**Electric vertical-take-off fixed-wing survey drone**

**Who needs it**
- Survey and mapping firms that fly long strips of land from clearings and field edges with no runway.
- Crews of one or two people with a van.

**Flight**
- Carries 5 kg of payload and flies for up to 2 hours at 20 m/s.
- Takes off at no more than 25 kg, the weight class our customers are licensed for.
- Withstands 3 g in flight and a vertical touchdown at 1 m/s.
- Main supply 44.4 V nominal, as in our customers' other aircraft.
- If the main supply fails, the crew can still steer it for 10 minutes.

**Payload**
- Clear space of 400 x 100 x 100 mm.
- Takes a mapping camera of 100 x 110 x 62 mm that looks down through a 60 mm lens and is held by four M3 screws on 80 x 90 mm.

**Size and handling**
- Span up to 5 m, length up to 3.5 m.
- Comes apart for the van: no piece over 2.2 m long or 1.6 m wide, with the rotors left on.
- Goes together with one hand tool.
- Blades stay 70 mm clear of level ground.
- The arming control is at least 350 mm from any rotor's disc.

**Environment**
- Rough grass and dust; parked in full sun, where surfaces reach 60 °C.
- Red light left, green light right, white strobe on top.

**Business**
- 30 aircraft a year.
- A premium product, but so few a year can't carry long hours of hand work on every piece.
- We have the usual shop of a small aircraft maker: machining, sheet work, composites, plastics forming, printing, woodwork, electronics, paint and assembly. Suppliers offer castings, mouldings, extrusions, forgings, tubes and circuit boards.

The designer's answer:

**Hovering on one propeller, cruising on another**

At 25 kg the aircraft weighs 245 N. Hovering takes kilowatts and cruising takes hundreds of watts, so the first question is whether one set of rotors can do both. Four 28-inch rotors carry 61 N each on a 0.40 m² disc. That is 490 W of ideal power, or about 700 W at a merit of 0.7. Their pitch is 234 mm, so at their top speed of 4,650 rpm they advance only 18 m/s. Tilted forward, they would not reach 20 m/s. I keep them fixed and add a 19 x 10 inch pusher, whose pitch speed at 7,000 rpm is 30 m/s. Nothing tilts. The price is four idle rotors in cruise.

A propeller in the nose would blow over an airspeed probe there, so it goes behind the hull. The tail then can't hang on the hull. Two booms, 1,250 mm apart, carry both the rotors and an inverted-U tail. The rear rotors' discs pass the pusher's disc by about 35 mm; 30-inch rotors would leave only 10 mm.

At 3,000 rpm, 700 W is 2.2 N m, against 2.4 N m steady and 4.2 N m peak from a flat outrunner with direct drive. Hover draws 4 x 700 / 0.85 / 44.4 = 74 A. Two 22.2 V, 30 Ah packs in series give 150 A steady. Four minutes of hover use 5 Ah, and I estimate 12 A in cruise, so the other 25 Ah last 2.1 hours. The pusher's steady 1.5 N m at 7,000 rpm is 1.1 kW, twice what cruise needs.

**A wing that comes off by hand**

At 3 g each half of the wing lifts 368 N at about 0.88 m from the centre, or 324 N m. A 38.1 x 1.9 mm tube of 6061-T6 sees 174 MPa, against a yield of 276 MPa. I choose aluminium because one bend gives dihedral and sweep. Straight carbon tubes would need a joint exactly where the moment is greatest. A 34 mm carbon joiner slides about 217 mm into this tube; with some 135 N m at the joint it sees 160 MPa. An 8 mm pin sets the incidence, and a plug mates as the wing goes home. Bolts would need access and a tool, so a sprung 7075 rocker snaps over a 4 mm pin instead and opens by thumb through 12 degrees.

Each aircraft has 23 thin shells, so 30 aircraft need 690 a year. Carbon shells would be lighter, but each is a hand lay-up and a cure. I form PC-ABS in hollow tools and rout the openings. The wing skins are only 0.5 to 0.6 mm at their thinnest, so 3 mm of rigid foam backs them against buckling. Laser-cut plywood ribs and 4 mm foam webs slot together between them.

Over 40 K an outer skin of 1,245 mm grows about 3.5 mm and carbon hardly at all. The outer spars are therefore fixed at the root only and slide in ribs and tip, and the rear spar is of the skins' own plastic.

**Booms that carry rotors and tail**

Stiffness decides here. A 30 x 2 mm carbon tube of 200 GPa has an EI of 3,470 N m²; aluminium of the same size has a third of that. Two milled rings, bonded round each tube where it has no holes, hang it from the wing's joint rib. A 1.5 mm plate of 7075 closes that rib and ties the hanger pins to the spar. Milled cups hold the motors, with tube sockets 60 mm deep, bonded and riveted at the side, where vertical bending strains the tube least. The tail booms slide in on turned spigots, each locked by one screw.

A blade that strikes a boom can bring the aircraft down. In hover each blade lifts 31 N at about 0.26 m, or 8 N m, while its spin pulls it flat with some 120 N m per radian. With no stiffness of its own it would cone by 8 / 120 x 355 = 24 mm at the tip, and by no more at full speed, as both moments grow alike. Spacers of 28 mm would leave the tips 12 mm under the booms. Mine are 43 mm long and leave 27 mm, for 0.13 kg more with their screws.

**Hull, legs and moving surfaces**

The hull holds saddles, frames, guides and bosses in one curved shell. At 30 a year I sinter it from PA12 in three lengths, dowelled and bonded round the spar. The fins, legs' fairings and many small fittings are made the same way.

Two front legs of 6 mm 7075 spring under the landing. The rear leg is an 8 mm plate in a fairing, whose tenon stands in the tail cone.

At 20 m/s and full throw an aileron needs about 245 Pa x 0.055 m² x 0.066 m x 0.35 = 0.31 N m. The elevator and rudders need less. One type of flat wing servo, 0.5 N m steady and 1.5 N m peak, serves all five surfaces through equal arms and a wire rod.

The packs ride in a plywood drawer that slides out once the nose is off. They move aft in four steps of 56.5 mm. With 5.4 kg of packs that shifts the balance by 5.4 x 226 / 28 = 44 mm, which offsets nearly half the shift that a full payload in the nose causes. The rest stays open: a balance sum must show that the tail and the front lift motors can carry it.

**Power, leads and a way home**

Current passes a pull-out link in the belly, then a heavy-copper board that feeds five 60 A controllers. Board and controllers hang under one aluminium tray, so their sockets can be reached through the empty battery bay. The lift motors' phase leads run through the wing roots, down the pylons and inside the booms. Tail leads follow them to plugs in the tail joints. A separate 14.8 V, 0.85 Ah battery feeds autopilot, radio and servos if the packs die.

Motors, controllers, packs, servos, avionics, propellers, lights and carbon tubes are bought.

**Building and servicing it**

The hull is bonded round the spar first. Ribs and joint ribs are threaded on, then the finished booms are pinned in. Each outer wing is plugged in before its latch is fitted and the inner wing closed, so the two match. The tail is bonded to its booms while these are locked in their sockets, so both screws line up. Propellers go on last. In service the nose hooks on four studs and one screw locks it; hatches above open to the payload and avionics.

**Check against the brief**

- **Take-off mass: missed.** The budget is 25 - 5 + 0.7 = 20.7 kg ready to fly with the camera. I estimate 2.6 to 3.1 kg more, so it takes off near 28 kg with 5 kg of payload and keeps to 25 kg with about 2 kg. Nylon and formed skins cause this, so carbon shells must replace the printed hull and the formed skins, with rear spars to match and glass fibre round the radio's antenna and the satellite receiver, which carbon would screen. As drawn, hull and skins weigh about 5 kg and carbon might halve that, so the printed fins and ribs and the milled motor mounts must shed the rest. The price is hand lay-up, and a weight sum has to show that all this saves 3.1 kg.
- **Payload:** the camera's mounting and the clear space are met. The structure leaves 450 x 118 x 110 mm. Sensor leads across the shelf would cut its rear end and one front corner, so they pass under the left rail and run forward outside it, at least 60 mm from the middle, where the space ends at 59 mm. Only the payload's own lead comes up through the shelf. At 28 kg the lift motors need about 2.5 N m, slightly over their steady 2.4 N m, and the front pair more with the load in the nose; the airframe must get lighter or the motors larger.
- **Two hours at 20 m/s: missed at 28 kg, to be tested at 25 kg.** The sum leaves almost no reserve, and less at 28 kg: hover then takes 5.9 Ah, and (30 - 5.9) / (12 x 1.12) = 1.8 hours. Landing on empty packs risks a fall, so longer packs must keep a reserve for hover, at the cost of some trim travel; the measured cruise current sets their size, and the lighter airframe must save their extra mass too.
- **Supply:** met, 44.4 V.
- **3 g: to be tested.** The centre tube sees 195 MPa at 28 kg, but the bonds and printed saddles need a load test.
- **Touchdown at 1 m/s: to be tested.** The front legs spring; the rear one hardly does, so the peak load on its tenon and the nylon cone must be worked out, and a spring added if they can't bear it.
- **Size:** met, 4.5 m span and 3.18 m length, within 5 m and 3.5 m.
- **Van:** met. With nose, tail and outer wings off and its rotors turned fore and aft, the centre piece is 1.96 x 1.38 m; an outer wing with its joiner is 1.83 m long. The limit is 2.2 x 1.6 m.
- **One tool:** met. Nose and tail screws take the same 2.5 mm key.
- **Blades above ground:** met, 82 mm at the pusher against 70 mm.
- **Arming button:** met, about 440 mm from the nearest lift disc against 350 mm.
- **Steering without main power: to be tested.** 12.6 Wh allows 75 W for 10 minutes.
- **Sun: to be tested**, above all the bonds of the inner skins, which can't slide.
- **Grass and dust: to be tested.** The belly's air slots have no filter, and the lift motors are open below. The slots need a mesh, with the controllers' cooling worked out for it, and the motors a run in dust.
- **Lights:** met, red on the left wing, green on the right and a white strobe on the hull's top.
- **Price and hand work:** not costed, and the carbon shells add to both. Their hours must be worked out before they are chosen for good.

Other weak spots remain. The rotor tips pass about 27 mm under the booms at rest, and coning may take 24 mm of that. Gusts and forward flight lift the blades unevenly, which the sum for the spacers leaves out, so that sum must be redone with them and the blades' stiffness, the spacers lengthened to suit, and the blades' bend at full thrust measured on a stand before any flight. Hover thrust moves the tail by an estimated 13 mm. Play in hinges and rods is about 0.15 mm on a 16 mm arm, half a degree at each surface. Soft booms and loose surfaces invite flutter, so a flutter sum must come before release.

None of the changes called for above is in the model yet: it still has the printed hull, the formed skins and their plastic rear spars, the unlightened fins, ribs and motor mounts, the 43 mm spacers, the stiff rear leg, the bare air slots and the 30 Ah packs.

design.py (build123d, millimetres) builds the pieces and their assembly, and ends with product, the parts list, where each made piece names the folder of its shop programs. Part 1 of 5:

FILE: design.py
"""X runs out along the left wing, y aft, z up."""

import functools
import math
from bisect import bisect
from itertools import accumulate

from build123d import *


# ---------------------------------------------------------------- outer shape
BOND = 0.15  # glue line between bonded pieces
SEAM = 0.5  # gap at a transport joint or round a hatch
DRAFT = 1.2  # of the hull's and the booms' sides, from their widest line
TIP_WALLS = 1.2  # a formed shell's tip is solid for so many walls

# Wing. s runs out along the chord plane. Rows: s, leading edge, trailing edge, rise, fullness of the nose, fullness.
WING_Z, DIHEDRAL, INCIDENCE = 361, 5, 2.5
WING_ROWS = [
    (50, -288, 410, 0, 0.18, 0.92), (100, -275, 410, 0, 0.36, 0.88), (125, -249, 406, 0, 0.46, 0.88), (155, -219, 402, 0, 0.55, 0.89),
    (240, -168, 393, 0, 0.75, 0.94), (340, -138, 385, 0, 0.9, 0.98), (480, -111, 376, 0, 1, 1), (655, -81, 365, 0, 1, 1),
    (760, -62, 358, 0, 1, 1), (1000, -18, 358, 0, 1, 1), (1400, 56, 358, 0, 1, 1), (1750, 123, 358, 0, 1, 1), (1900, 151, 358, 0, 1, 1),
    (2020, 192, 369, 17, 1, 1), (2120, 248, 388, 38, 1, 1), (2200, 312, 410, 64, 1, 1), (2246, 364, 430, 87, 1, 1), (2266, 414, 441, 100, 1, 1)]
WING_FOIL = {1: (0.205, 0.205, 0.205), -1: (0.14, 0.045, 0.02)}  # upper and lower surface: weights at nose, middle and tail
WING_EDGE, WING_SKINS = 0.5, {1: 0.6, -1: 0.5}
ROOT_S, JOINT_S, TIP_S = 155, 655, 1900  # root blend and tip are bonded on as pieces of their own

# Hull, measured from the nose seam along the drooped nose. Rows: y, half width, bottom, top, widest line, fullness above, below.
NOSE_Y, NOSE_Z, DROOP = -300, 290, 3.5
HULL_ROWS = [
    (-887, 3, -5, 5, 0, 2.2, 2.6), (-873, 10, -9, 26, 0, 2.2, 3.2), (-850, 19, -13, 49, 0, 2.3, 4), (-820, 29, -17, 62, 0, 2.5, 4.6),
    (-720, 53, -32, 77, 0, 2.8, 5.4), (-600, 74, -49, 88, 0, 3, 6), (-470, 89, -66, 95, 0, 3.3, 6), (-270, 100, -85, 100, 0, 3.8, 6),
    (0, 104, -98, 104, 0, 4.5, 6), (200, 103, -102, 104, 0, 4.5, 6), (440, 98, -99, 88, 0, 4, 6), (580, 91, -95, 74, 0, 3.5, 5.4),
    (710, 77, -82, 56, -5, 3, 3.6), (810, 55, -67, 36, -13, 2.6, 3), (865, 39, -58, 22, -18, 2.3, 2.4), (895, 29, -53, 9, -22, 2.1, 2.1)]
HULL_WALL, NOSE_WALL = 1.5, 1.1
BLEND_ROWS = [(-274, 81, 87), (-262, 66, 103), (-245, 55, 108), (-220, 45, 114), (-180, 36, 118), (-120, 30, 125), (20, 30, 125), (70, 38, 112), (105, 53, 90),
              (124, 68, 74)]  # y, where the root blend leaves the hull's top, where it meets the wing's
SPLIT_Y, CONE_Y, HULL_END_Y = 52, 428, 585  # the wing-box is printed in three lengths

# Lift booms with their pods, about the boom's axis. Rows as for the hull.
BOOM_X, BOOM_Z, BOOM_R, BOOM_WALL = 625, 376, 15.8, 0.7
ROTOR_YS = (-572, 674)
SWELL_R = 17.5  # over the hangers, under the wing
PODS_END_YS = (-310, 410, 930)  # where the front pod and, at both ends, the rear pod run into the round boom
BOOM_ROWS = [
    (-752, 4, -7, 4, 0, 2.2, 2.2), (-730, 17, -14, 16, 0, 2.4, 2.4), (-680, 44, -19, 31, 0, 2.8, 2.8), (-620, 62, -20, 39, 0, 3.3, 3.4),
    (-572, 66, -20, 40, 0, 3.5, 3.6), (-520, 62, -20, 39, 0, 3.3, 3.4), (-460, 46, -19, 33, 0, 2.8, 2.8), (-400, 27, -17, 23, 0, 2.3, 2.3),
    *[(y, r, -r, r, 0, 2, 2) for r, ys in ((BOOM_R, (PODS_END_YS[0], -150)), (SWELL_R, (-52, 227)), (BOOM_R, (320, PODS_END_YS[1]))) for y in ys],
    (460, 19, -16, 17, 0, 2.1, 2.1), (510, 28, -17, 22, 0, 2.4, 2.3), (570, 47, -19, 32, 0, 2.8, 2.8), (630, 62, -20, 39, 0, 3.3, 3.4),
    (674, 65, -20, 40, 0, 3.5, 3.6), (730, 56, -20, 38, 0, 3.2, 3.3), (790, 34, -18, 27, 0, 2.6, 2.5), (860, 19, -16, 18, 0, 2.1, 2.1),
    *[(y, BOOM_R, -BOOM_R, BOOM_R, 0, 2, 2) for y in (PODS_END_YS[2], 965)]]
TAIL_JOINT_Y = BOOM_ROWS[-1][0]
PYLON_Y0, PYLON_Y1, PYLON_W = -84, 285, 20
PYLON_BLEND = [(8, 14), (13, 13), (17, 9), (20, 4), (24, 1), (29, 0), (34, 0), (39, 0)]  # height over the boom's axis, and how far its nose flares out there

# Tail. p runs up a fin, round the corner and in along the stabiliser; on the fin it is the height. Rows as for the wing.
FIN_LEAN, CORNER_P, CORNER_R, STAB_LE, STAB_TE, FIN_ROOT_Y = 3, 602, 60, 1825, 1990, 1488
CORNER_TURN = math.radians(90 - FIN_LEAN)
STAB_P = CORNER_P + CORNER_TURN * CORNER_R
STAB_X = BOOM_X - (CORNER_P - BOOM_Z) * math.cos(CORNER_TURN) - CORNER_R * math.sin(CORNER_TURN)
STAB_Z = BOOM_Z + (CORNER_P - BOOM_Z) * math.sin(CORNER_TURN) + CORNER_R * (1 - math.cos(CORNER_TURN))
RUDDER_Z0, RUDDER_Z1, RUDDER_TE_Y, RUDDER_SWEEP = 376, 590, 1750, 39
rudder_te = lambda z: RUDDER_TE_Y + (z - RUDDER_Z0) * math.tan(math.radians(RUDDER_SWEEP))
TAIL_ROWS = [
    (271, 1624, 1745, 0, 0.8, 0.8), (297, 1589, 1743, 0, 0.8, 0.8), (331, 1548, 1742, 0, 0.8, 0.8), (RUDDER_Z0, 1505, RUDDER_TE_Y + 2, 0, 0.75, 0.8),
    (410, 1540, rudder_te(410), 0, 0.8, 0.85), (444, 1592, rudder_te(444), 0, 0.95, 0.95), (490, 1645, rudder_te(490), 0, 1.05, 1.05),
    (550, 1711, rudder_te(550), 0, 1.1, 1.1), (CORNER_P, 1764, rudder_te(CORNER_P), 0, 1.05, 1.05), (648, 1805, 1971, 0, 1, 1),
    *[(p, STAB_LE, STAB_TE, 0, 1, 1) for p in (STAB_P, STAB_P + 2 * STAB_X)]]
TAIL_FOIL = {1: (0.165, 0.11, 0.14), -1: (0.165, 0.11, 0.14)}
TAIL_WALL, FIN_WALL = 0.9, 0.9
FIN_SPLIT_Z = 470  # each fin is printed in two lengths
TAIL_BOOM_D, TAIL_BOOM_WALL = 27, 1  # high-modulus carbon tube
BULLET_D, BULLET_END_Y = 30, 1720

# Legs. Front leg rows: x, z, slope of the blade, leading edge, trailing edge, thickness, fullness.
LEG_Y, LEG_Z, LEG_X, LEG_LEAN = -118, 240, 95, 6  # middle of the tab's inner face
TAB_W, TAB_H, TAB_T, LEG_BOLTS, LEG_WALL = 100, 60, 9, (50, 36), 1.2
LEG_ROWS = [
    (97.1, 217, 96, -167, -69, 8.2, 5), (96.5, 200, 84, -166, -70, 11.5, 3.4), (103, 181, 60, -166, -71, 15, 2.6), (121, 161, 40, -165, -73, 17, 2.3),
    (155, 137, 33, -165, -77, 17, 2.2), (205, 105, 32, -165, -85, 16, 2.2), (265, 68, 31, -164, -97, 14, 2.2), (318, 36, 30, -163, -109, 12.5, 2.2),
    (353, 16, 28, -162, -118, 11, 2.2), (374, 6.8, 16, -160, -121, 10, 2.2), (387, 4.6, 0, -152, -120, 9, 2.2), (398, 6, -12, -128, -116, 4, 2.2)]
REAR_LEG_ROWS = [(0, 482, 497, 11), (30, 467, 489, 11.5), (70, 454, 482, 12), (115, 444, 478, 13), (180, 439, 481, 15), (248, 438, 486, 17)]  # z, edges

# Propellers. Rows: radius, edge ahead of the blade's line, edge behind it, thickness, rise.
ROTOR_Z, ROTOR_PITCH = 323, 234  # 28 x 9.2 inch, so low that the coning blades clear the booms
ROTOR_ROWS = [(12, 14, 14, 7, 0), (40, 14, 15, 6.5, 0), (75, 15, 24, 6, 0), (115, 16, 42, 5.5, 0.5), (150, 17, 48, 5, 1), (200, 17, 43, 4.4, 2),
              (265, 16, 31, 3.4, 4), (320, 13, 20, 2.5, 6.5), (345, 9, 15, 1.8, 8.5), (355, -2, 13, 1.2, 9.5)]
ROTOR_ANGLES = {"front left": -47, "rear left": 24, "front right": 39, "rear right": -23}
PUSHER_Y, PUSHER_Z, PUSHER_PITCH, PUSHER_ANGLE = 602, 323, 254, 17  # 19 x 10 inch
PUSHER_ROWS = [(9, 10, 10, 8, 0), (30, 10, 11, 7.5, 0), (60, 12, 21, 6, 0), (100, 14, 31, 5, 0), (150, 13, 25, 3.8, 0), (200, 10, 16, 2.6, 0),
               (230, 6, 10, 1.8, 0), (241, -1, 8, 1.2, 0)]
LIGHT_S, LIGHT_D, LIGHT_Y, LIGHT_STEM = 1800, 20, 122, (14, 4.8)
STROBE_Y = 110  # on the hull's top, from the nose seam

WING = Pos(0, 0, WING_Z) * Rot(0, -DIHEDRAL, 0) * Rot(-INCIDENCE, 0, 0)
HULL = Pos(0, NOSE_Y, NOSE_Z) * Rot(DROOP, 0, 0)
BOOM = Pos(BOOM_X, 0, BOOM_Z)
FIN = BOOM * Rot(0, -FIN_LEAN, 0) * Pos(0, 0, -BOOM_Z)
STAB = Pos(0, 0, STAB_Z)
LEG = Pos(LEG_X, LEG_Y, LEG_Z) * Rot(0, 90 + LEG_LEAN, 0)  # z points out of the hull's side, x down

UP, DOWN = (Align.CENTER, Align.CENTER, Align.MIN), (Align.CENTER, Align.CENTER, Align.MAX)
OVER, FORWARD, AFT, OUTWARD = Rot(180, 0, 0), Rot(90, 0, 0), Rot(-90, 0, 0), Rot(0, 90, 0)  # turn z down, to -y, to +y, to +x

# ---------------------------------------------------------------- inside sizes
PLY = 3
LAP, FIT = 12, 0.15  # length and play of a bonded lap
UNDER_SKIN = 0.05  # what is bonded inside a formed skin lies this far under it
TAPE_W, TAPE_T = 25, 0.25  # glass tape laid in epoxy behind the seam of two skins
LINER_T = 3  # rigid foam under the wing's skins keeps them from buckling
UNDER_LINER = UNDER_SKIN + LINER_T + 0.1  # where ribs and webs end
GLUED = 2 * BOND  # on the diameter of a printed hole that something is bonded into
INSERTS = {3: 5, 4: 8}  # heat-set inserts: length by thread, in a hole of d + 1
CLEAR = {3: 3.4, 4: 4.5}
DOWEL_D, DOWEL_L = 4, 12
PLUG_D, PLUG_L, PLUG_NOSE_D, PLUG_NOSE_L = 12, 16, 8, 8  # plugs at the transport joints
PLUG_FLAT, PLUG_FLANGE_D, PLUG_FLANGE_T = 5, 15, 1.5  # a flat on each half sets its angle, and a flange its depth
SLEEVE_D, SLEEVE_L, SLEEVE_PLAY, PLUG_GAP = 20, 12, 0.1, 1.5  # their sockets float in soft sleeves and stop short, so that they bear no load
SLEEVE_SEAT = PLUG_GAP + PLUG_FLANGE_T + SLEEVE_L  # down to the shoulder under a sleeve
KEY_D, KEY_L, KEY_PLAY, SLEEVE_KEY_R = 3, 6, 0.1, 6.8  # pins that key the tail joints' holders and sleeves

# Spars: carbon tubes, but for the bent carry-through. The outer ones slide in their ribs, so that the skins grow freely in the sun
SPAR_Y, SPAR_H, SPAR_SWEEP, SPAR_FALL = 45, 12.5, 5, 0.2
CARRY_D, CARRY_WALL, CARRY_BEND_R, CARRY_END_S = 38.1, 1.9, 200, 651  # aluminium
JOINER_D, JOINER_WALL, JOINER_S, JOINER_L = 34, 1, 435, 455
OUTER_D, OUTER_WALL, OUTER_S, OUTER_L = 22, 1, 690, 860
TIP_SPAR_D, TIP_SPAR_WALL, TIP_SPAR_S, TIP_SPAR_L, TIP_BUSH_L = 12, 1, 1485, 455, 60
BUSH_L, BUSH_SS, BUSH_PLAY = 20, (695, 865), 0.3
RIB_SS, RIB_RIM, RIB_SADDLE_W = (300, 470, 860, 1090, 1380, 1640), 4, 44  # round the spar a rib reaches through the liners to the skins
WEB_T, REAR_SPAR_T = 4, 2  # foam webs tie the two skins together; the rear spars are of the skins' own plastic, and grow with them
CROSSING_S, CROSSING_L = 1000, 30  # the aileron's lead goes aft here, through a slot in each web and over the spar
INNER_WEBS = {letter: ((170, root), (605, end)) for letter, root, end in zip("ABCDEFG", (-72, -17, 31, 89, 137, 192, 256), (-28, 24, 69, 127, 173, 225, 280))}  # ends as (s, y)
OUTER_WEBS = {letter: ((705, root), end) for letter, root, end in zip("ABCDE", (36, 81, 133, 178, 226), ((1395, 110), (1655, 164), (1655, 216), (1395, 222), (1105, 240)))}
END_RIB_W, END_RIB_BACK, END_WEB, ROOT_LAP_BACK = 47, 290, 2, 370
RIB_PLATE_T, RIB_PLATE_BACK, RIB_PLATE_LAND = 1.5, 240, 32  # a plate closes each joint rib into a box, and ties the boom's hangers to the spar
RIB_PLATE_S = JOINT_S - END_RIB_W - BOND  # its outboard face
GROMMET_D, GROMMET_WALL = 12, 1.5  # each lead passes that plate in a rubber bush
PIN_D, PIN_L, PIN_BEHIND, PLUG_AHEAD = 8, 40, 148, 115  # incidence pin and wing plug, from the spar
SPAR = Pos(0, SPAR_Y, SPAR_H) * Rot(0, 0, SPAR_SWEEP) * Rot(0, SPAR_FALL, 0)

# Wing latch, about the middle of its top face
LATCH_Y, LATCH_L, LATCH_W, LATCH_OPEN = 150, 80, 24, 12
LATCH_PIVOT_X, KEEPER_X, LATCH_PIN_Z, LATCH_PIN_D, LATCH_PIN_L = -18, 22, -8, 4, 30
LATCH_TAIL_T, LATCH_HOOK_Z, LATCH_FLOOR_Z, LATCH_THROAT = 5, -11.5, -14.5, 2.2
LATCH_LEDGE_X, LATCH_LEDGE_Z = -5, -6.1  # with the wing off, the lever rests here, its ramp ready for the keeper
HOOK_X = KEEPER_X + LATCH_THROAT
SPRING_X, SPRING_D, SPRING_WIRE, SPRING_Z, SPRING_L, SPRING_FREE = -32, 6, 0.7, -17, 14, 20

# Control surfaces and their servos
HINGE_WIRE_D, HINGE_BORE, BRACKET_REACH, END_GAP, FLAP_WALL = 2, 2.4, 12, 1, 0.5
PIVOT_BORE, RUDDER_BEARING_L = 2.05, 10  # hinges and pushrod eyes are reamed: 0.15 of play in all, half a degree at a surface
HINGE_SHARES = (-0.4, -0.08, 0.08, 0.4)  # of a surface's span
AILERON_S0, AILERON_S1, AILERON_Y, AILERON_H = 760, 1600, 292, 5
AILERON = dict(span=AILERON_S1 - AILERON_S0 - 2 * END_GAP, chord=66, r=7.3)
ELEVATOR = dict(span=1050, chord=46, r=5.2)
ELEVATOR_Y = STAB_TE - ELEVATOR["chord"]
RUDDER_CHORD, RUDDER_R, RUDDER_HORN_Z, RUDDER_WIRE_L, RUDDER_GAP = 35, 5.3, 503, 300, 2
COVE, NOTCH_W, NOTCH_BACK, FLAP_RIB_W = 4.5, 6, 5, 14  # the skins end this far ahead of a hinge line
STAB_SPAR_D, STAB_SPAR_WALL, STAB_SPAR_Y, STAB_RIB_X, STAB_LAP = 10, 1, 1853, 280, 30
STAB_SPAR_PLAY = 4  # the spar is bonded in the left fin, and slides in the ribs and the right fin
LINK, ARM, ARM_T, ROD_D, ROD_X, ROD_BEND_R, ROD_LEG = 38, 16, 2.5, 2, 4.2, 2.6, 9  # servo output to hinge; arm and horn; pushrod
HORN_ROOT, HORN_ROOT_Y = (4, 8.5), 1
SERVO_L, SERVO_T, SERVO_H, SERVO_OFF, SERVO_GAP, EAR_PITCH = 30, 10, 35, 9, 5, 38  # flat wing servo
COVER_W, COVER_X0, COVER_X1, COVER_T = 47, -42, 6, 1.2
EAR_X, EAR_SEAT = -22, 4

# Booms
TUBE_D, TUBE_WALL, SOCKET_IN = 30, 2, 50  # high-modulus carbon, whose glass outer ply keeps it off the aluminium; tube ends from a rotor's axis
TUBE_SEAT = TUBE_D + 0.2  # bore of what is bonded round a tube
HANGER_YS, HANGER_L, HANGER_WALL, LUG_T, LUG_TOP = (-40, 215), 16, 1.5, 8, 50  # two rings hang each boom, undrilled, from its joint rib
HANGER_PIN_D, HANGER_PIN_L, HANGER_PIN_X, HANGER_PIN_Z = 6, 40, -22, 40
SLOT_W, BOOM_SLOT, MOTOR_SLOT = 10, (0, 64), (116, 160)  # cable slots in the tubes: on top, and on one side from a rotor's axis
BOOM_LEAD_YS = {"front": 11, "tail": 35, "rear": 53}  # where the leads go down the pylon
CUP_D, CUP_WALL, CUP_Z0, CUP_Z1, CUP_PLATE = 95, 2, -17, 33, 3  # motor mount
MOUNT_EAR_W, MOUNT_SHOULDER, MOUNT_BOSS_D, MOUNT_REACH = 34, 62, 35, 110  # a socket is two diameters deep, and round beyond its shoulder
MOUNT_LEAD_D, MOUNT_LEAD_Z, MOUNT_WINDOW_D, MOUNT_WINDOW_R = 17, 21, 24, 31
MOUNT_PAD, FLANGE_D, FLANGE_Z0, FLANGE_Z1 = 52, 116, -12, -8  # stiffen the rear mounts, which carry the tail
MOUNT_SOCKET_Y = SOCKET_IN - 0.2
RIVET_D, RIVET_HOLE, RIVET_YS = 3.2, 3.3, (72, 100)  # two rivets beside each socket clock the bonded tube and keep it in
MOTOR_PLUG, MOTOR_PLUG_Y, OUTLET_W, OUTLET_R, PIGTAIL_Z = (8, 16, 20), 87, 13, 44.5, 25  # a lift motor's lead ends in a plug beside its mount
POD_MOUTH_D, POD_WINDOW_XS, POD_WINDOW_YS, POD_SCREW_HOLE = CUP_D + 3, (12, 38), (54, 100), 8  # the mouths under the pods, which stand clear of the cups
POD_RIM_YS, POD_RIM_W, POD_RIM_T, POD_SHOE_L = ((-735, -375), (485, 838)), 12, 1, 60  # rims back the pods' seams, and tie both skins to the motor mounts
TUBE_BORE = TUBE_D - 2 * TUBE_WALL
SPIGOT_D, SPIGOT_NECK_D = TUBE_BORE - 0.1, TAIL_BOOM_D - 2 * TAIL_BOOM_WALL - GLUED  # it slides in the tail socket, and is bonded in the tail boom
SPIGOT_IN, SPIGOT_OUT, SPIGOT_BORE, SPIGOT_THROAT, SPIGOT_THICK = 70, 50, SLEEVE_D + 2 * SLEEVE_PLAY, 16, (SLEEVE_SEAT, 62)
LOCK_Y, TAIL_BOOM_IN, HOLDER_L = 948, 55, 12
LIFT = dict(d=87, h=36, base=8, bolts=41, screw=4, hub_bolts=23, hub_screw=4, shaft=15, hub=36, hub_t=8, pilot=10)  # 81 mm stator
PUSH = dict(d=50, h=58, base=7, bolts=30, screw=4, hub_bolts=18, hub_screw=3, shaft=8, hub=28, hub_t=10, pilot=8)  # 44 mm stator
PLATE_T, PILOT_L, SPACER_PILOT_L, SPACER_RECESS, SPACER_VOID = 3, 2.5, 4, 8, 8
BULKHEAD_Y, BULKHEAD_D, BULKHEAD_T, BULKHEAD_BOLTS = 523, 76, 3, 66
LIFT["spacer"] = BOOM_Z + CUP_Z1 - CUP_PLATE - LIFT["h"] - ROTOR_Z - LIFT["hub_t"] / 2
PUSH["spacer"] = PUSHER_Y - PUSH["hub_t"] / 2 - BULKHEAD_Y - PUSH["h"]

# Inside the wing-box
FRAME_T, REAR_FRAME_YS, SADDLE_X, COLLAR_D, COLLAR_L = 3, (160, 325), 85, 44, 30
FLOOR_Z, FLOOR_W, FLOOR_Y0, FLOOR_Y1, GUIDE_YS, GUIDE_LIP = 234, 156, -296, 200, (-262, -195, -120, -35), 6  # the floor is a drawer, shut in by the nose
PACK, PACK_Y, STRAP_W, STRAP_T = (65, 210, 90), -152, 25, 1.2  # packs trimmed for a light payload
PACK_PAD = (2, 200, 80)  # foam between the packs
PACKS_HALF = PACK[0] + PACK_PAD[0] / 2
STOP_X, STOP_BOLT_Y, STOP_T, TRIM_STEPS = 30, 8, 4, 4  # packs, straps and stops move aft in steps for heavier payloads
TRIM_PITCH = (PACK[1] / 2 + STOP_BOLT_Y) / 2
STRAP_YS = [PACK_Y + side * 1.5 * TRIM_PITCH for side in (-1, 1)]
PACK_PLUG, PACK_PLUG_Z, BALANCE_Z = (36, 14, 16), 48, 70  # on each pack's front face
# Board and controllers hang under their tray, so that with the drawer out a hand reaches every socket through the battery bay
TRAY_Z, TRAY_W, TRAY_Y0, TRAY_Y1, TRAY_T, TRAY_EAR = 362, 146, -274, 25, 1.5, (14, 13.5)
TRAY_LUG_X, TRAY_LUG_YS, TRAY_SCREW_X, TRAY_SCREW_UP, CLINCH_D = 68.5, (TRAY_Y0, -148, -98, 16), 20, 8.5, 4.2
ESC, ESC_PITCH, PHASE_PLUG = (39, 67, 19), 75, (18, 14, 8)  # each motor's lead is plugged into its controller from below
ESC_SPOTS = ((48, -102), (41, -18), (-48, -102), (-41, -18), (0, -18))  # in the order of the rotors, then the pusher
BOARD_W, BOARD_L, BOARD_T, BOARD_CORNER, BOARD_Y, BOARD_BOLTS, STANDOFF_L = 132, 106, 2, 3, -219, (123, 97), 6
BOARD_SOCKETS = {  # from the board's middle, as its parts' side is seen: the aircraft's left is at -x
    "autopilot": (0, 24), "radio": (-20, 24), "backup": (-29, 4.5), "strobe": (61.5, -10), "nose": (-61.5, -20),
    "left wing": (-61.5, 4), "left tail": (-61.5, 22), "right wing": (61.5, 4), "right tail": (61.5, 24)}
ESC_SOCKET_XS, ESC_SIGNAL_Y = (-48, -25, 48, 25, 0), 35  # the controllers' supply sockets lie flat at the rear edge
TERMINAL, TERMINAL_X, TERMINAL_Y, RING_LUG, RING_LUG_TURN = (13, 13, 9), 30, -44, (12, 24, 2), 13  # M6 terminals and ring lugs of the packs' leads
TERMINAL_PINS, TERMINAL_PITCH, TERMINAL_HOLE = 4, 2.54, 1.6  # in each direction
SHELF_W, SHELF_Y0, SHELF_Y1 = 92, 152, 333
DAMPER_X, DAMPER_Z, DAMPER_D, DAMPER_H = 37, 340, 12, 14  # on four gel mounts the shelf's 240 g swing at 23 Hz, far under the rotors' 55 Hz
AUTOPILOT, AUTOPILOT_AT, RADIO, RADIO_AT, RADIO_JACK = (44, 94, 31), (-22, 242), (30, 57, 13), (27, 196), (8, 8, 7)  # the jack's diameter, length and height
BACKUP, BACKUP_AT, BACKUP_STRAP_W, BACKUP_SLOT_W = (34, 66, 24), (21, 283), 20, 3.2  # battery of the flight controls
ANTENNA_AT, ANTENNA_D, ANTENNA_L, ANTENNA_FOOT = (38, 362, 250), 10, 110, 20  # it stands upright inside the nylon hull, behind the shelf and all cells
BELLY_Z, LINK_X, LINK_Y, LINK_BODY, LINK_PROUD, INLET_YS = 192, -30, -272.5, (14, 26, 26), 6, (-215, -165)  # power link and air inlet
REAR_HATCH = ((71, 122), (74, 290), (47, 417))
REAR_HATCH_SCREWS = ((0, 445), (62, 583), (-62, 583), (0, 707))  # in the hull's frame
SPLIT_DOWELS = {SPLIT_Y: (88, 290), CONE_Y: (65, 325)}

LEAF_T, LEAF_TAB, LEAF_R, LEAF_SLOPE, LEAF_L = 6, 54, 57, 31.4, 277
LEAF_EDGES = ((-33, 33), (-28, 18), (-28, -16))  # front and rear edge at the tab, after the knee and at the tip
LEAF_BEND = 90 + LEG_LEAN - LEAF_SLOPE
LEAF_KNEE_L = math.radians(LEAF_BEND) * (LEAF_R + LEAF_T / 2)
YOKE_T, YOKE_Z0, YOKE_Z1, YOKE_BAR, YOKE_POST, YOKE_TAP = 8, 216, 266, 12, (14, 10), 8  # two yokes tie the springs across the hull
YOKE_YS = [LEG_Y + side * LEG_BOLTS[0] / 2 for side in (-1, 1)]
FOOT_Y, FOOT_Z, FOOT_W, FOOT_L, FOOT_T, FOOT_BOLT_X = 462, 253, 48, 54, 6, 17  # flange of the rear leg
CORE_T, CORE_TENON = 8, (28, 22)  # plate in the rear leg, from the ground up to its tenon in the tail cone
CORE_FRONT, CORE_BACK = ((487, 0), (453, 115), (446, FOOT_Z)), ((493, 0), (469, 115), (478, FOOT_Z))  # its edges are arcs through these (y, z)
CORE_PIVOT, CORE_SWING = (0, 957, 180), -32  # it swings into the leg as a sabre into its sheath

# Inside the nose, in the hull's frame
MOUTH = (84, -84, 88, 42)  # half width, bottom, top and corner of the way from nose to hull
NOSE_STUDS, NOSE_PLUG, RING_T, RING_L = ((79, 80), (79, -76)), (40, -74), 5.8, 20
STUD_D, STUD_L, STUD_HEAD, NOSE_DROP = 5, 6, (9, 4), 8  # the nose hooks on four studs by its keyholes
TONGUE, NOSE_LOCK_Y, NOSE_LOCK_SEAT = (14, 18, 11.5), 11, 8  # one screw from the belly then locks its tongue down
BUTTON_Y, BUTTON_D = -740, 12  # arming button, reached from ahead of the nose
NOSE_FRAME_Y, RAIL, RAIL_X, RAIL_Z = -497, (12, 2), 67, -38  # 450 x 118 x 110 is clear above the shelf
PAYLOAD_W, PAYLOAD_YS, PAYLOAD_BOLT_YS, PAYLOAD_BOLT_X = 136, (-480, -24), (-380, -130), 60.5
CAMERA, CAMERA_Y, CAMERA_BOLTS, LENS_D, LENS_L, PORT_D = (100, 110, 62), -250, (80, 90), 60, 44, 66
SENSOR_Z, GNSS_Y, GNSS_D = 44, -545, 56
PITOT_Y, PITOT_Z, PITOT_X, PITOT_L, PITOT_D = -694, 11, 67, 96, 4
PITOT_HUB, HOSE_D, HOSE_HOLE_Y, HOSE_HOLE_D = (7, 10), 3, -664, 10
BLISTER_X = 50  # the probe's fairing, about this line. Rows: y, half width, half height
BLISTER_ROWS = [(-714, 8, 2), (-711, 17, 3.2), (-705, 20.8, 4.5), (-692, 22.5, 6.2), (-665, 23, 7.5), (-640, 22.8, 6), (-615, 22.4, 1.5)]
NOSE_TAPE_Y0 = -800
HATCH_Z, HATCH_SLOPE, HATCH_Y0, HATCH_Y1, HATCH_CORNER, LIP_SPLIT_Y = 92.5, 1.4, -640, -64, 28, -350
HATCH_SCREWS = ((0, -74), (69, -264), (-69, -264), (55, -466), (-55, -466), (0, -612))


# ---------------------------------------------------------------- places and plain bodies
def flip(place):
    """The same place on the other side of the aircraft, for a mirrored piece or one that is symmetric about its own YZ plane."""
    plane, other = Plane(place), lambda v: Vector(-v.X, v.Y, v.Z)
    return Plane(other(plane.origin), -other(plane.x_dir), other(plane.z_dir)).location


def both(*places):
    """Left places, then the right ones."""
    return [*places, *map(flip, places)]


def spot(place, x=0.0, y=0.0, z=0.0):
    return (place * Pos(x, y, z)).position


def way(place, x=0.0, y=0.0, z=0.0):
    return spot(place, x, y, z) - place.position


def block(x0, x1, y0, y1, z0, z1):
    return Solid.make_box(x1 - x0, y1 - y0, z1 - z0, Plane((x0, y0, z0)))


def rod(place, d, z0, z1):
    """A cylinder along the z of a place."""
    return Solid.make_cylinder(d / 2, z1 - z0, Plane(place * Pos(0, 0, z0)))


def mirrored(make):
    with BuildPart() as other:
        add(make())
        mirror(about=Plane.YZ, mode=Mode.REPLACE)
    return other.part


def prism(sketch, z0, z1):
    return Solid.extrude(Pos(0, 0, z0) * sketch.face(), (0, 0, z1 - z0))


def pocket(x0, x1, y0, y1, r, z0, z1):
    """A block whose upright edges are rounded."""
    with BuildSketch() as plan:
        with Locations(((x0 + x1) / 2, (y0 + y1) / 2)):
            RectangleRounded(x1 - x0, y1 - y0, r)
    return prism(plan.sketch, z0, z1)


def window(half, z0, z1, r, y0, y1):
    """A rounded opening through a frame that stands across the hull."""
    return Rot(90, 0, 0) * pocket(-half, half, z0, z1, r, -y1, -y0)


# ---------------------------------------------------------------- lofts through rows
def row_at(rows, at):
    """The row at any place, on curves that pass through the given rows and never overshoot them."""
    rates = [[(v - u) / (b[0] - a[0]) for u, v in zip(a, b)] for a, b in zip(rows, rows[1:])]
    slopes = [rates[0], *([2 * p * q / (p + q) if p * q > 0 else 0 for p, q in zip(a, b)] for a, b in zip(rates, rates[1:])), rates[-1]]
    k = min(max(bisect([r[0] for r in rows], at) - 1, 0), len(rows) - 2)
    h = rows[k + 1][0] - rows[k][0]
    t = (at - rows[k][0]) / h
    return [(1 + 2 * t) * (1 - t) ** 2 * a + t * (1 - t) ** 2 * h * p + t * t * (3 - 2 * t) * b + t * t * (t - 1) * h * q
            for a, b, p, q in zip(rows[k], rows[k + 1], slopes[k], slopes[k + 1])]


def stations(rows, start, end, step):
    """Places for a loft's sections, closer together where the sizes change quickly."""
    fine = [row_at(rows, start + (end - start) * k / 200) for k in range(201)]
    run = [0, *accumulate(math.hypot((b[0] - a[0]) / 4, max(abs(v - u) for u, v in zip(a[1:4], b[1:4]))) for a, b in zip(fine, fine[1:]))]
    count = max(round(run[-1] / step), 1)
    ends = (0.2, 0.55, 1.5) if count > 3 else ()  # more of them at each end keep the loft from waving there
    marks = [(bisect(run, s := run[-1] * k / count) - 1, s) for k in sorted([*range(1, count), *ends, *(count - k for k in ends)])]
    return [start, *(fine[i][0] + (end - start) / 200 * (s - run[i]) / (run[i + 1] - run[i]) for i, s in marks), end]


def curve(points):
    return Edge.make_spline([Vector(p) for p in points], parameters=list(range(len(points))))


def outline(*runs):
    """A closed wire: a spline through each run of points, and a line across each gap between two runs."""
    edges = []
    for run, following in zip(runs, (*runs[1:], runs[0])):
        edges += [curve(run)] if len(run) > 1 else []
        if (Vector(run[-1]) - Vector(following[0])).length > 1e-6:
            edges.append(Edge.make_line(run[-1], following[0]))
    return Wire(edges)


def arch(half, high, n, count, lean=0.0):
    """Points of half a superellipse, from +half over high to -half. n: 2 an ellipse, 6 nearly square."""
    points = []
    for k in range(count + 1):
        c, s = math.cos(math.pi * k / count), math.sin(math.pi * k / count) * (0 < k < count)
        r = (abs(c) ** n + s ** n) ** (-1 / n)
        points.append(((half - lean * abs(high) * r * s) * r * c, high * r * s))
    return points


def inset_row(rows, y, inset):
    """A hull or boom row, drawn in by a wall."""
    row, a, b = row_at(rows, y), row_at(rows, y - 0.5), row_at(rows, y + 0.5)
    return [y, *(row[i] - sign * inset * math.hypot(1, b[i] - a[i]) for i, sign in ((1, 1), (2, -1), (3, 1))), *row[4:]]


def shell_arch(rows, y, inset, side, count):
    _, half, bottom, top, mid, above, below = inset_row(rows, y, inset)
    high, n = (top - mid, above) if side > 0 else (bottom - mid, below)
    return [(x, y, mid + z) for x, z in arch(half, high, n, count, math.tan(math.radians(DRAFT)))]


def hull(y0, y1, inset=0.0):
    """The whole hull between two stations, or the room that a wall leaves in it."""
    return Solid.make_loft([outline(shell_arch(HULL_ROWS, y, inset, 1, 20), shell_arch(HULL_ROWS, y, inset, -1, 20)[::-1]) for y in stations(HULL_ROWS, y0, y1, 8)])


def half_shell(rows, y0, y1, side, wall=0.0, past=0.0, inset=0.0):
    """What lies above (1) or below (-1) the widest line of the nose or a boom: a skin of that wall, inset under the outside, or solid and carried on past the line."""
    count = 20 if rows is HULL_ROWS else 12
    cuts = [y0, *(a[0] for a, b, c in zip(rows[1:], rows, rows[2:]) if y0 < a[0] < y1 and a[1:] in (b[1:], c[1:])), y1]  # a straight length is a loft of its own
    lengths = []
    for start, end in zip(cuts, cuts[1:]):
        sections = []
        for y in stations(rows, start, end, 10):
            points = shell_arch(rows, y, inset, side, count)
            inside = [shell_arch(rows, y, inset + wall, side, count)[::-1]] if wall else [[(x + math.copysign(past / 10, x), y, -side * past)] for x, _, _ in (points[-1], points[0])] if past else []
            sections.append(outline(points, *inside))
        lengths.append(Solid.make_loft(sections))
    return lengths[0].fuse(*lengths[1:]) if lengths[1:] else lengths[0]


def shell_skin(rows, end, side, wall):
    """A half shell that is closed at its tip."""
    tip = rows[0][0] + TIP_WALLS * wall
    return half_shell(rows, rows[0][0], tip, side).fuse(half_shell(rows, tip, end, side, wall))


def hull_top(x, y):
    """The place on the hull's top, in the hull's frame, with z along the surface's normal."""
    def height(x, y):
        _, half, _, top, mid, n, _ = row_at(HULL_ROWS, y)
        return mid + (top - mid) * (1 - (abs(x) / (half - math.tan(math.radians(DRAFT)) * 0.9 * (top - mid))) ** n) ** (1 / n)
    along, across = Vector(0, 1, height(x, y + 0.5) - height(x, y - 0.5)), Vector(1, 0, height(x + 0.5, y) - height(x - 0.5, y))
    return Plane((x, y, height(x, y)), across, across.cross(along)).location


class Foil:
    """A lifting surface. Its sections are drawn as (y, height over the chord) and set in space by place(s, y, height)."""

    def __init__(self, rows, weights, edge, skins, place, inside=False):
        """edge: half the trailing edge's thickness; skins: the wall on each side; inside: insets count from the skins' inner faces."""
        self.rows, self.weights, self.edge, self.skins, self.place, self.inside = rows, weights, edge, skins, place, inside

    def edges(self, s):
        return row_at(self.rows, s)[1:3]

    def height(self, s, y, side, inset=0.0):
        """Of the upper (1) or lower (-1) surface, or of a surface that lies inset under it."""
        if inset:
            inset += self.skins[side] if self.inside else 0
            return self.height(s, y, side) - side * inset * math.hypot(1, (self.height(s, y + 0.05, side) - self.height(s, y - 0.05, side)) * 10)
        _, lead, trail, rise, nose, full = row_at(self.rows, s)
        u, (a, b, c) = max((y - lead) / (trail - lead), 0), self.weights[side]
        weight = a * (nose if side > 0 else full) * (1 - u) ** 2 + full * (2 * b * u * (1 - u) + c * u * u)
        return rise + side * ((trail - lead) * math.sqrt(u) * (1 - u) * weight + self.edge * u)

    def run(self, s, side, inset=0.0, front=None, back=None):
        lead, trail = self.edges(s)
        v0, v1 = math.sqrt(2.4 * inset if front is None else front), math.sqrt((trail if back is None else back) - lead)
        return [(y := lead + (v0 + (v1 - v0) * k / 14) ** 2, self.height(s, y, side, inset)) for k in range(15)]

    def closes(self, s, inset):
        """Where the room under a wall has narrowed to 1.5 mm, ahead of the trailing edge."""
        lead, trail = self.edges(s)
        wide, narrow = lead + 0.4 * (trail - lead), trail
        for _ in range(24):
            y = (wide + narrow) / 2
            wide, narrow = (y, narrow) if self.height(s, y, 1, inset) - self.height(s, y, -1, inset) > 1.5 else (wide, y)
        return wide

    def section(self, s, inset=0.0, front=None, back=None):
        back = self.closes(s, inset) if inset and back is None else back
        return outline(*([self.place(s, *p) for p in self.run(s, side, inset, front, back)[::side]] for side in (1, -1)))

    def solid(self, s0, s1, inset=0.0, front=None, back=None, step=16):
        """The whole surface between two stations, or the room that a wall leaves in it: from front behind the leading edge to y = back."""
        return Solid.make_loft([self.section(s, inset, front, back) for s in stations(self.rows, s0, s1, step)])

    def middle(self, s, y):
        return (self.height(s, y, 1) + self.height(s, y, -1)) / 2

    def lining(self, s, side, wall):
        """Points of a skin's inner face, from the leading edge aft."""
        outer, sweep = self.run(s, side), self.edges(s + 0.5)[0] - self.edges(s - 0.5)[0]
        inner = [(outer[0][0] + wall * math.hypot(1, sweep), 0)]
        for y, h in outer[1:-1]:
            slope = abs(self.height(s, y + 0.05, side) - h) * 20 * (y < outer[8][0])
            inner.append((y + wall * math.hypot(1, sweep) * slope / math.hypot(1, slope), h - side * wall / math.hypot(1, slope)))
        return [self.place(s, *p) for p in (*inner, (outer[-1][0], 0))]

    def skin(self, s0, s1, side):
        """The upper or lower skin, whose rim lies in the chord plane."""
        return Solid.make_loft([outline([self.place(s, *p) for p in self.run(s, side)], self.lining(s, side, self.skins[side])[::-1]) for s in stations(self.rows, s0, s1, 16)])

    def liner(self, s0, s1, side, front, back=None):
        """The foam under a skin: from front behind the leading edge to y = back, or else scarfed into the trailing edge."""
        def section(s):
            end, tip = back or self.closes(s, UNDER_SKIN + LINER_T), self.edges(s)[1] - 6
            outer, inner = ([self.place(s, *p) for p in self.run(s, side, inset, front, end)] for inset in (UNDER_SKIN, UNDER_SKIN + LINER_T))
            return outline(outer, *([] if back else [[self.place(s, tip, self.middle(s, tip) + side * 0.1)]]), inner[::-1])

        return Solid.make_loft([section(s) for s in stations(self.rows, s0, s1, 16)])

    def tape(self, s0, s1):
        """The strip that lies round the inside of the leading edge, on both skins."""
        def across(s, depth):
            upper, lower = (curve(self.lining(s, side, self.skins[side] + depth)) for side in (1, -1))
            along = lambda face, steps: [face.position_at(TAPE_W / 8 * k / face.length) for k in steps]
            return along(upper, (4, 3, 2, 1, 0)) + along(lower, (1, 2, 3, 4))

        return Solid.make_loft([outline(across(s, 0.1), across(s, 0.1 + TAPE_T)[::-1]) for s in stations(self.rows, s0, s1, 16)])


def round_the_tail(p, y, h):
    """Up the left fin, round its corner and in along the stabiliser, in the fin's frame; h is outward."""
    turn, on = min(max(p - CORNER_P, 0) / CORNER_R, CORNER_TURN), max(p - STAB_P, 0)
    return ((CORNER_R + h) * math.cos(turn) - CORNER_R - on * math.sin(turn), y, min(p, CORNER_P) + (CORNER_R + h) * math.sin(turn) + on * math.cos(turn))


wing, wing_inside = (Foil(WING_ROWS, WING_FOIL, WING_EDGE, WING_SKINS, lambda s, y, h: (s, y, h), inside) for inside in (False, True))
fin = Foil(TAIL_ROWS, TAIL_FOIL, TAIL_WALL, {1: FIN_WALL, -1: FIN_WALL}, round_the_tail)
stab = Foil([(x, STAB_LE, STAB_TE, 0, 1, 1) for x in (-STAB_X, STAB_X)], TAIL_FOIL, TAIL_WALL, {1: TAIL_WALL, -1: TAIL_WALL}, lambda x, y, h: (x, y, h))


def lens(place, half, thick, n):
    """A blade's section in the XY plane of a place."""
    return outline(*([spot(place, x, y) for x, y in arch(half, side * thick / 2, n, 10)[::side]] for side in (1, -1)))


def between(rows):
    """The rows with one more between each two, which keeps a loft through uneven sections from bulging."""
    counted = [(k, *row) for k, row in enumerate(rows)]
    return [row_at(counted, k / 2)[1:] for k in range(2 * len(rows) - 1)]


def leg_blade(wall=0.0):
    """A front leg, or the room that a wall leaves between its knee and its foot."""
    rows = between(LEG_ROWS)[5:15] if wall else between(LEG_ROWS)
    return Solid.make_loft([lens(Pos(x, (lead + trail) / 2, z) * Rot(0, slope - 90, 0) * Rot(0, 0, 90), (trail - lead) / 2 - 2 * wall, thick - 2 * wall, n)
                            for x, z, slope, lead, trail, thick, n in rows])


def rear_leg_blade():
    return Solid.make_loft([lens(Pos(0, (lead + trail) / 2, z) * Rot(0, 0, 90), (trail - lead) / 2, thick, 2.2) for z, lead, trail, thick in REAR_LEG_ROWS])


def blade(rows, pitch, steepest):
    """One blade along +x that turns anticlockwise and pulls toward +z; its twist runs out into the hub."""
    sections = []
    for r, ahead, behind, thick, rise in between(rows):
        twist = min(math.degrees(math.atan(pitch / (2 * math.pi * r))), steepest * (r - rows[0][0]) / (rows[2][0] - rows[0][0]), steepest)
        sections.append(lens(Pos(r, 0, rise) * Rot(twist, 0, 0) * Pos(0, (ahead - behind) / 2, 0) * Rot(0, 90, 90), (ahead + behind) / 2, thick, 2))
    return Solid.make_loft(sections)


def bullet():
    """The fairing in which a tail boom runs into its fin."""
    with BuildPart() as fairing:
        with BuildSketch(Plane.XY.offset(BOOM_Z)):
            with BuildLine():
                Polyline((0, BULLET_END_Y), (0, FIN_ROOT_Y), (BULLET_D / 2 - 0.5, FIN_ROOT_Y), (BULLET_D / 2, FIN_ROOT_Y + 2), (BULLET_D / 2, FIN_ROOT_Y + 60))
                TangentArc((BULLET_D / 2, FIN_ROOT_Y + 60), (2, BULLET_END_Y), tangent=(0, 1))
                Line((2, BULLET_END_Y), (0, BULLET_END_Y))
            make_face()
        revolve(axis=Axis((0, 0, BOOM_Z), (0, 1, 0)))
    return fairing.part


# ---------------------------------------------------------------- where things sit
def on_spar(s, behind=0.0, up=0.0):
    """A place on the spar's line, or beside it, in the wing's frame; z points out along the spar."""
    sweep = math.radians(SPAR_SWEEP)
    return SPAR * Pos(s / math.cos(sweep) + behind * math.tan(sweep), behind, up) * OUTWARD


def latch_place():
    top = lambda s, y: Vector(s, y, wing.height(s, y, 1))
    along, aft = top(JOINT_S + 20, LATCH_Y + 20 * math.tan(math.radians(SPAR_SWEEP))) - top(JOINT_S, LATCH_Y), top(JOINT_S, LATCH_Y + 1) - top(JOINT_S, LATCH_Y - 1)
    return Plane(top(JOINT_S, LATCH_Y), along, along.cross(aft)).location


def square(circle):
    """Four places on a bolt circle, at the corners of a square."""
    return [Pos(x * circle / math.sqrt(8), y * circle / math.sqrt(8), 0) for x in (-1, 1) for y in (-1, 1)]


def grid(across, along):
    return [Pos(x * across / 2, y * along / 2, 0) for x in (-1, 1) for y in (-1, 1)]


LATCH = latch_place()
WING_PIN, WING_PLUG = on_spar(JOINT_S, PIN_BEHIND, -3.5), on_spar(JOINT_S, -PLUG_AHEAD, -4)
HANGERS = [BOOM * Pos(0, y, 0) for y in HANGER_YS]
HANGER_PINS = [p * Pos(HANGER_PIN_X, 0, HANGER_PIN_Z) * OUTWARD for p in HANGERS]
MOUNTS = both(*(BOOM * Pos(0, y, 0) for y in ROTOR_YS))
TO_WING = (1, -1) * 2  # the way along y from each mount to the wing
LIFT_MOTORS = [m * Pos(0, 0, CUP_Z1 - CUP_PLATE) * Rot(0, 0, 45 + 45 * end) * OVER for m, end in zip(MOUNTS, TO_WING)]
MOTOR_PLUGS = [m * Pos((MOUNT_EAR_W + MOTOR_PLUG[0] + BOND) / 2, end * MOTOR_PLUG_Y, 0) * Rot(90 * end, 0, 0) for m, end in zip(MOUNTS, TO_WING)]
LIFT_HUBS = [Pos(m.position.X, m.position.Y, ROTOR_Z) * Rot(0, 0, angle) for m, angle in zip(MOUNTS, ROTOR_ANGLES.values())]
PUSH_MOTOR = Pos(0, BULKHEAD_Y, PUSHER_Z) * AFT
PUSH_HUB = Pos(0, PUSHER_Y, PUSHER_Z) * FORWARD * Rot(0, 0, PUSHER_ANGLE)
BULKHEAD_SEATS = [PUSH_MOTOR * p * OVER for p in square(BULKHEAD_BOLTS)]
LEG_SEATS = [LEG * p for p in grid(LEG_BOLTS[1], LEG_BOLTS[0])]

CORE = Plane((-CORE_T / 2, 0, 0), (0, 1, 0), (1, 0, 0)).location
FOOT_SEATS = both(Pos(FOOT_BOLT_X, FOOT_Y, FOOT_Z) * OVER)
NOSE_SEATS = both(*(HULL * Pos(x, 0, z) * FORWARD for x, z in NOSE_STUDS))
NOSE_LOCK = HULL * Pos(0, NOSE_LOCK_Y, MOUTH[1]) * OVER
NOSE_PLUG_PLACE = HULL * Pos(NOSE_PLUG[0], 0, NOSE_PLUG[1]) * FORWARD
HULL_DOWELS = {y: both(Pos(x, y, z) * AFT) for y, (x, z) in SPLIT_DOWELS.items()}
TRAY_SEATS = both(Pos(TRAY_SCREW_X, TRAY_Y0 - TRAY_T, TRAY_Z + TRAY_SCREW_UP) * FORWARD)
DAMPER_SEATS = both(*(Pos(DAMPER_X, y, DAMPER_Z) for y in REAR_FRAME_YS))
SHELF_TOP = DAMPER_Z + DAMPER_H + PLY
ANTENNA, STROBE = Pos(*ANTENNA_AT), HULL * hull_top(0, STROBE_Y) * Pos(0, 0, BOND)
REAR_HATCH_TOPS = [HULL * hull_top(x, y) for x, y in REAR_HATCH_SCREWS]
HATCH_TOPS = [Pos(0, 0, BOND / 2) * hull_top(x, y) for x, y in HATCH_SCREWS]  # in the hull's frame
REAR_HATCH_PAD, HATCH_PAD = 2.5, NOSE_WALL + 0.3  # from the outside down to the inserts
HATCH = Pos(0, 0, HATCH_Z + BOND / 2) * Rot(HATCH_SLOPE, 0, 0)  # plane of the nose hatch's rim, in the hull's frame
ESCS = [Pos(x, y, TRAY_Z) * OVER for x, y in ESC_SPOTS]
ESC_SCREWS = [p * Pos(0, y * ESC_PITCH / 2, 0) for p in ESCS for y in (-1, 1)]
PHASE_PLUGS = [p * Pos(0, 0, ESC[2]) for p in ESCS]
BOARD = Pos(0, BOARD_Y, TRAY_Z + TRAY_T - STANDOFF_L) * Rot(0, 180, 0)
STANDOFFS = [BOARD * Pos(0, 0, -STANDOFF_L) * p for p in grid(*BOARD_BOLTS)]
TERMINALS = [BOARD * Pos(side * TERMINAL_X, TERMINAL_Y, BOARD_T) for side in (1, -1)]  # plus, minus
RING_LUGS = [p * Pos(0, 0, TERMINAL[2]) * Rot(0, 0, turn) for p, turn in zip(TERMINALS, (-RING_LUG_TURN, 180 + RING_LUG_TURN))]
PACKS = both(Pos(PACKS_HALF - PACK[0] / 2, PACK_Y, FLOOR_Z + PLY))
PACK_FACE = Pos(0, -PACK[1] / 2, PACK_PLUG_Z) * FORWARD
STOPS = [Pos(0, PACK_Y, FLOOR_Z) * Rot(0, 0, turn) * Pos(0, PACK[1] / 2, 0) for turn in (0, 180)]
STOP_SEATS = [stop * p for stop in STOPS for p in both(Pos(STOP_X, STOP_BOLT_Y, 0))]
LINK_PLACE = Pos(LINK_X, LINK_Y, BELLY_Z)
belly = lambda y: Vector(0, y, row_at(HULL_ROWS, y)[2] - BOND)
BUTTON = Plane(belly(BUTTON_Y), (1, 0, 0), Vector(1, 0, 0).cross(belly(BUTTON_Y + 5) - belly(BUTTON_Y - 5))).location  # in the hull's frame
CAMERA_PLACE = HULL * Pos(0, CAMERA_Y, RAIL_Z + PLY)
GNSS_PLACE, AIRSPEED_PLACE = HULL * Pos(0, GNSS_Y, SENSOR_Z), HULL * Pos(0, NOSE_FRAME_Y - FRAME_T, 0) * FORWARD
PITOT = Pos(PITOT_X, PITOT_Y, PITOT_Z + BOND / 2)  # in the hull's frame
HOSE_HOLE = Pos(PITOT_X, HOSE_HOLE_Y, PITOT_Z) * OUTWARD  # in the hull's frame
LIGHT = Pos(LIGHT_S, LIGHT_Y, 0) * FORWARD  # in the wing's frame
TAIL_PLUG = BOOM * Pos(0, TAIL_JOINT_Y - SPIGOT_IN, 0) * FORWARD
HOLDER_KEY_Y, SLEEVE_KEY_Z = TAIL_JOINT_Y - SPIGOT_IN - PLUG_FLANGE_T - HOLDER_L / 2, SLEEVE_SEAT - SLEEVE_L / 2  # along the boom, and along the spigot

# Hinge lines: x along the hinge, y toward the trailing edge, the horn toward -z.
AILERON_LINE = Pos((AILERON_S0 + AILERON_S1) / 2, AILERON_Y, AILERON_H)  # in the wing's frame
AILERON_DROOP = math.degrees(math.atan(AILERON_H / AILERON["chord"]))
AILERON_HINGE, ELEVATOR_LINE = AILERON_LINE * Rot(-AILERON_DROOP, 0, 0), Pos(0, ELEVATOR_Y, 0)
RUDDER_HINGE = Pos(0, rudder_te(RUDDER_HORN_Z) - RUDDER_CHORD / math.cos(math.radians(RUDDER_SWEEP)), RUDDER_HORN_Z) * Rot(-RUDDER_SWEEP, 0, 0) * OUTWARD  # in the fin's frame
COVER_Y = -LINK - SERVO_OFF


def bay(line, depth):
    """A servo's frame: the hinge line, tipped so that the cover lies flush in a skin that is depth below it."""
    return line * Rot(math.degrees(math.asin((depth - SERVO_T / 2 - COVER_T) / -COVER_Y)), 0, 0)


AILERON_BAY = bay(AILERON_LINE, AILERON_H - wing.height(AILERON_LINE.position.X, AILERON_Y + COVER_Y, -1) + BOND)
ELEVATOR_BAY = bay(ELEVATOR_LINE, stab.height(0, ELEVATOR_Y + COVER_Y, 1) + BOND)
RUDDER_BAY = bay(RUDDER_HINGE, fin.height(*list(spot(RUDDER_HINGE, -EAR_X, COVER_Y))[:0:-1], 1))
SURFACES = {  # hinge, servo's frame, hand, throw
    "left aileron": (WING * AILERON_HINGE, WING * AILERON_BAY, 1, 20), "right aileron": (flip(WING * AILERON_HINGE), flip(WING * AILERON_BAY), -1, 20),
    "elevator": (STAB * ELEVATOR_LINE, STAB * ELEVATOR_BAY, 1, 25),
    "left rudder": (FIN * RUDDER_HINGE, FIN * RUDDER_BAY, -1, 25), "right rudder": (flip(FIN * RUDDER_HINGE), flip(FIN * RUDDER_BAY), 1, 25)}


def servo_set(hinge, frame, hand):
    """Places of a servo and its parallelogram: the arm hangs parallel to the horn."""
    out, drop, turn = spot(frame, 0, -LINK), way(hinge, 0, 0, -ARM), Rot(0, 90 * hand, 0)
    link = Pos(drop) * frame
    return dict(case=frame * Pos(0, -LINK, 0) * turn, arm=Pos(out - hinge.position) * hinge * turn * Rot(0, 0, 90 - 90 * hand),
                cover=frame * Pos(0, COVER_Y, 0) * Rot(0, 0, -90 * hand), rod=link * Pos(0, -LINK / 2, 0) * Rot(0, 0, -90 * hand),
                screws=[frame * Pos(hand * EAR_X, COVER_Y + y * EAR_PITCH / 2, -EAR_SEAT) * OVER for y in (-1, 1)],
                clips=[link * Pos(-hand * (ARM_T / 2 + 0.2), y, 0) * Rot(0, -90 * hand, 0) for y in (-LINK, 0)],
                output=out, arm_eye=out + drop, horn_eye=hinge.position + drop, side=way(frame, hand), down=way(frame, 0, 0, -1))


SERVOS = [servo_set(*surface[:3]) for surface in SURFACES.values()]


def insert_hole(place, d):
    return rod(place, d + 1, -INSERTS[d] - 2.5, 0.01)


def holes(places, d, z0, z1):
    return [rod(place, d, z0, z1) for place in places]


def plug_seat(play, z0, z1):
    """A bore for half a joint plug, with its flat toward +y."""
    return rod(Pos(), PLUG_D + 2 * play, z0, z1).cut(block(-10, 10, PLUG_FLAT + play, 10, z0 - 1, z1 + 1))


def key_block(play, r, z0, z1):
    """A key that stands toward +y from the radius r, or with play its keyway."""
    return block(-KEY_D / 2 - play, KEY_D / 2 + play, r - 2 * play, 20, z0, z1)


# ---------------------------------------------------------------- wing-box
def root_blend():
    """The fairing in which the wing's top flows into the hull's; its edges lie just under both."""
    def on(surface, across, y):
        point = surface(across, 2 * y - surface(across, y).Y)
        return Vector(point.X, y, point.Z - 0.25)

    tops = lambda x, y: spot(HULL * hull_top(x, y - NOSE_Y)), lambda s, y: spot(WING, s, y, wing.height(s, y, 1))
    sections = []
    for y, *reach in (row_at(BLEND_ROWS, y) for y in stations(BLEND_ROWS, BLEND_ROWS[0][0], BLEND_ROWS[-1][0], 10)):
        a, b = (on(top, across, y) for top, across in zip(tops, reach))
        leave, arrive = ((on(top, across + 0.5, y) - on(top, across - 0.5, y)) * (b.X - a.X) / 3 for top, across in zip(tops, reach))
        over = Edge.make_bezier(a, a + leave, b - arrive, b)
        sections.append(outline([over.position_at(k / 6) for k in range(7)], [(a + b) / 2 - (0, 0, 30)]))
    return Solid.make_loft(sections)


@functools.cache
def wing_roots():
    """The root blends with their bonding laps, and the room in them."""
    outer = wing.solid(60, ROOT_S, step=8).fuse(wing_inside.solid(ROOT_S - 5, ROOT_S + LAP, UNDER_SKIN, 9, ROOT_LAP_BACK))
    room = wing.solid(55, ROOT_S - 6, HULL_WALL, front=7, step=8).fuse(wing_inside.solid(ROOT_S - 7, ROOT_S + LAP + 1, UNDER_SKIN + HULL_WALL, 14, ROOT_LAP_BACK - 3))
    return [[WING * s, (WING * s).mirror(Plane.YZ)] for s in (outer, room)]


def hull_length(y0, y1, frames, roots=True):
    """A length of the wing-box's shell; frames is what stays standing in its room."""
    start, end = max(y0 - NOSE_Y - 12, 0), min(y1 - NOSE_Y + 12, HULL_ROWS[-1][0] - 1)
    outer, room = HULL * hull(start, end), HULL * hull(start - 1, end + 1, HULL_WALL)
    if roots:
        outer, room = outer.fuse(*wing_roots()[0]).fuse(*sides(root_blend())), room.fuse(*wing_roots()[1])
    return outer.intersect(block(-200, 200, y0, y1, 100, 500)).solids()[0].cut(room.cut(*frames))


def frame(y0, y1, half=84, z0=FLOOR_Z - 7, z1=384, r=8):
    return block(-104, 104, y0, y1, 150, 450).cut(window(half, z0, z1, r, y0 - 1, y1 + 1))


def sides(*solids):
    return [*solids, *(s.mirror(Plane.YZ) for s in solids)]


def saddles(y0, y1):
    """A plate and a collar on each side hold the carry-through spar."""
    return sides(block(SADDLE_X - 1.5, SADDLE_X + 1.5, y0, y1, 345, 420), rod(WING * on_spar(SADDLE_X), COLLAR_D, -COLLAR_L / 2, COLLAR_L / 2))


def spar_way():
    """The saddles' bores, and the gap between them in which the spar bends."""
    gap = window(SADDLE_X - COLLAR_L / 2 - 2, 335, 396, 4, SPLIT_Y - 10, SPLIT_Y + 10)
    return [*sides(rod(WING * on_spar(0), CARRY_D + GLUED, 0, 140)), gap.intersect(HULL * hull(330, 380, 4)).solids()[0]]


def floor_guides(*ys, length=FRAME_T):
    return sides(*(block(FLOOR_W / 2 - GUIDE_LIP, 105, y, y + length, FLOOR_Z - 8, FLOOR_Z + PLY + 4) for y in ys))


def floor_groove():
    return block(-FLOOR_W / 2 - 0.4, FLOOR_W / 2 + 0.4, FLOOR_Y0, FLOOR_Y1 + 0.4, FLOOR_Z - 0.05, FLOOR_Z + PLY + 0.5)
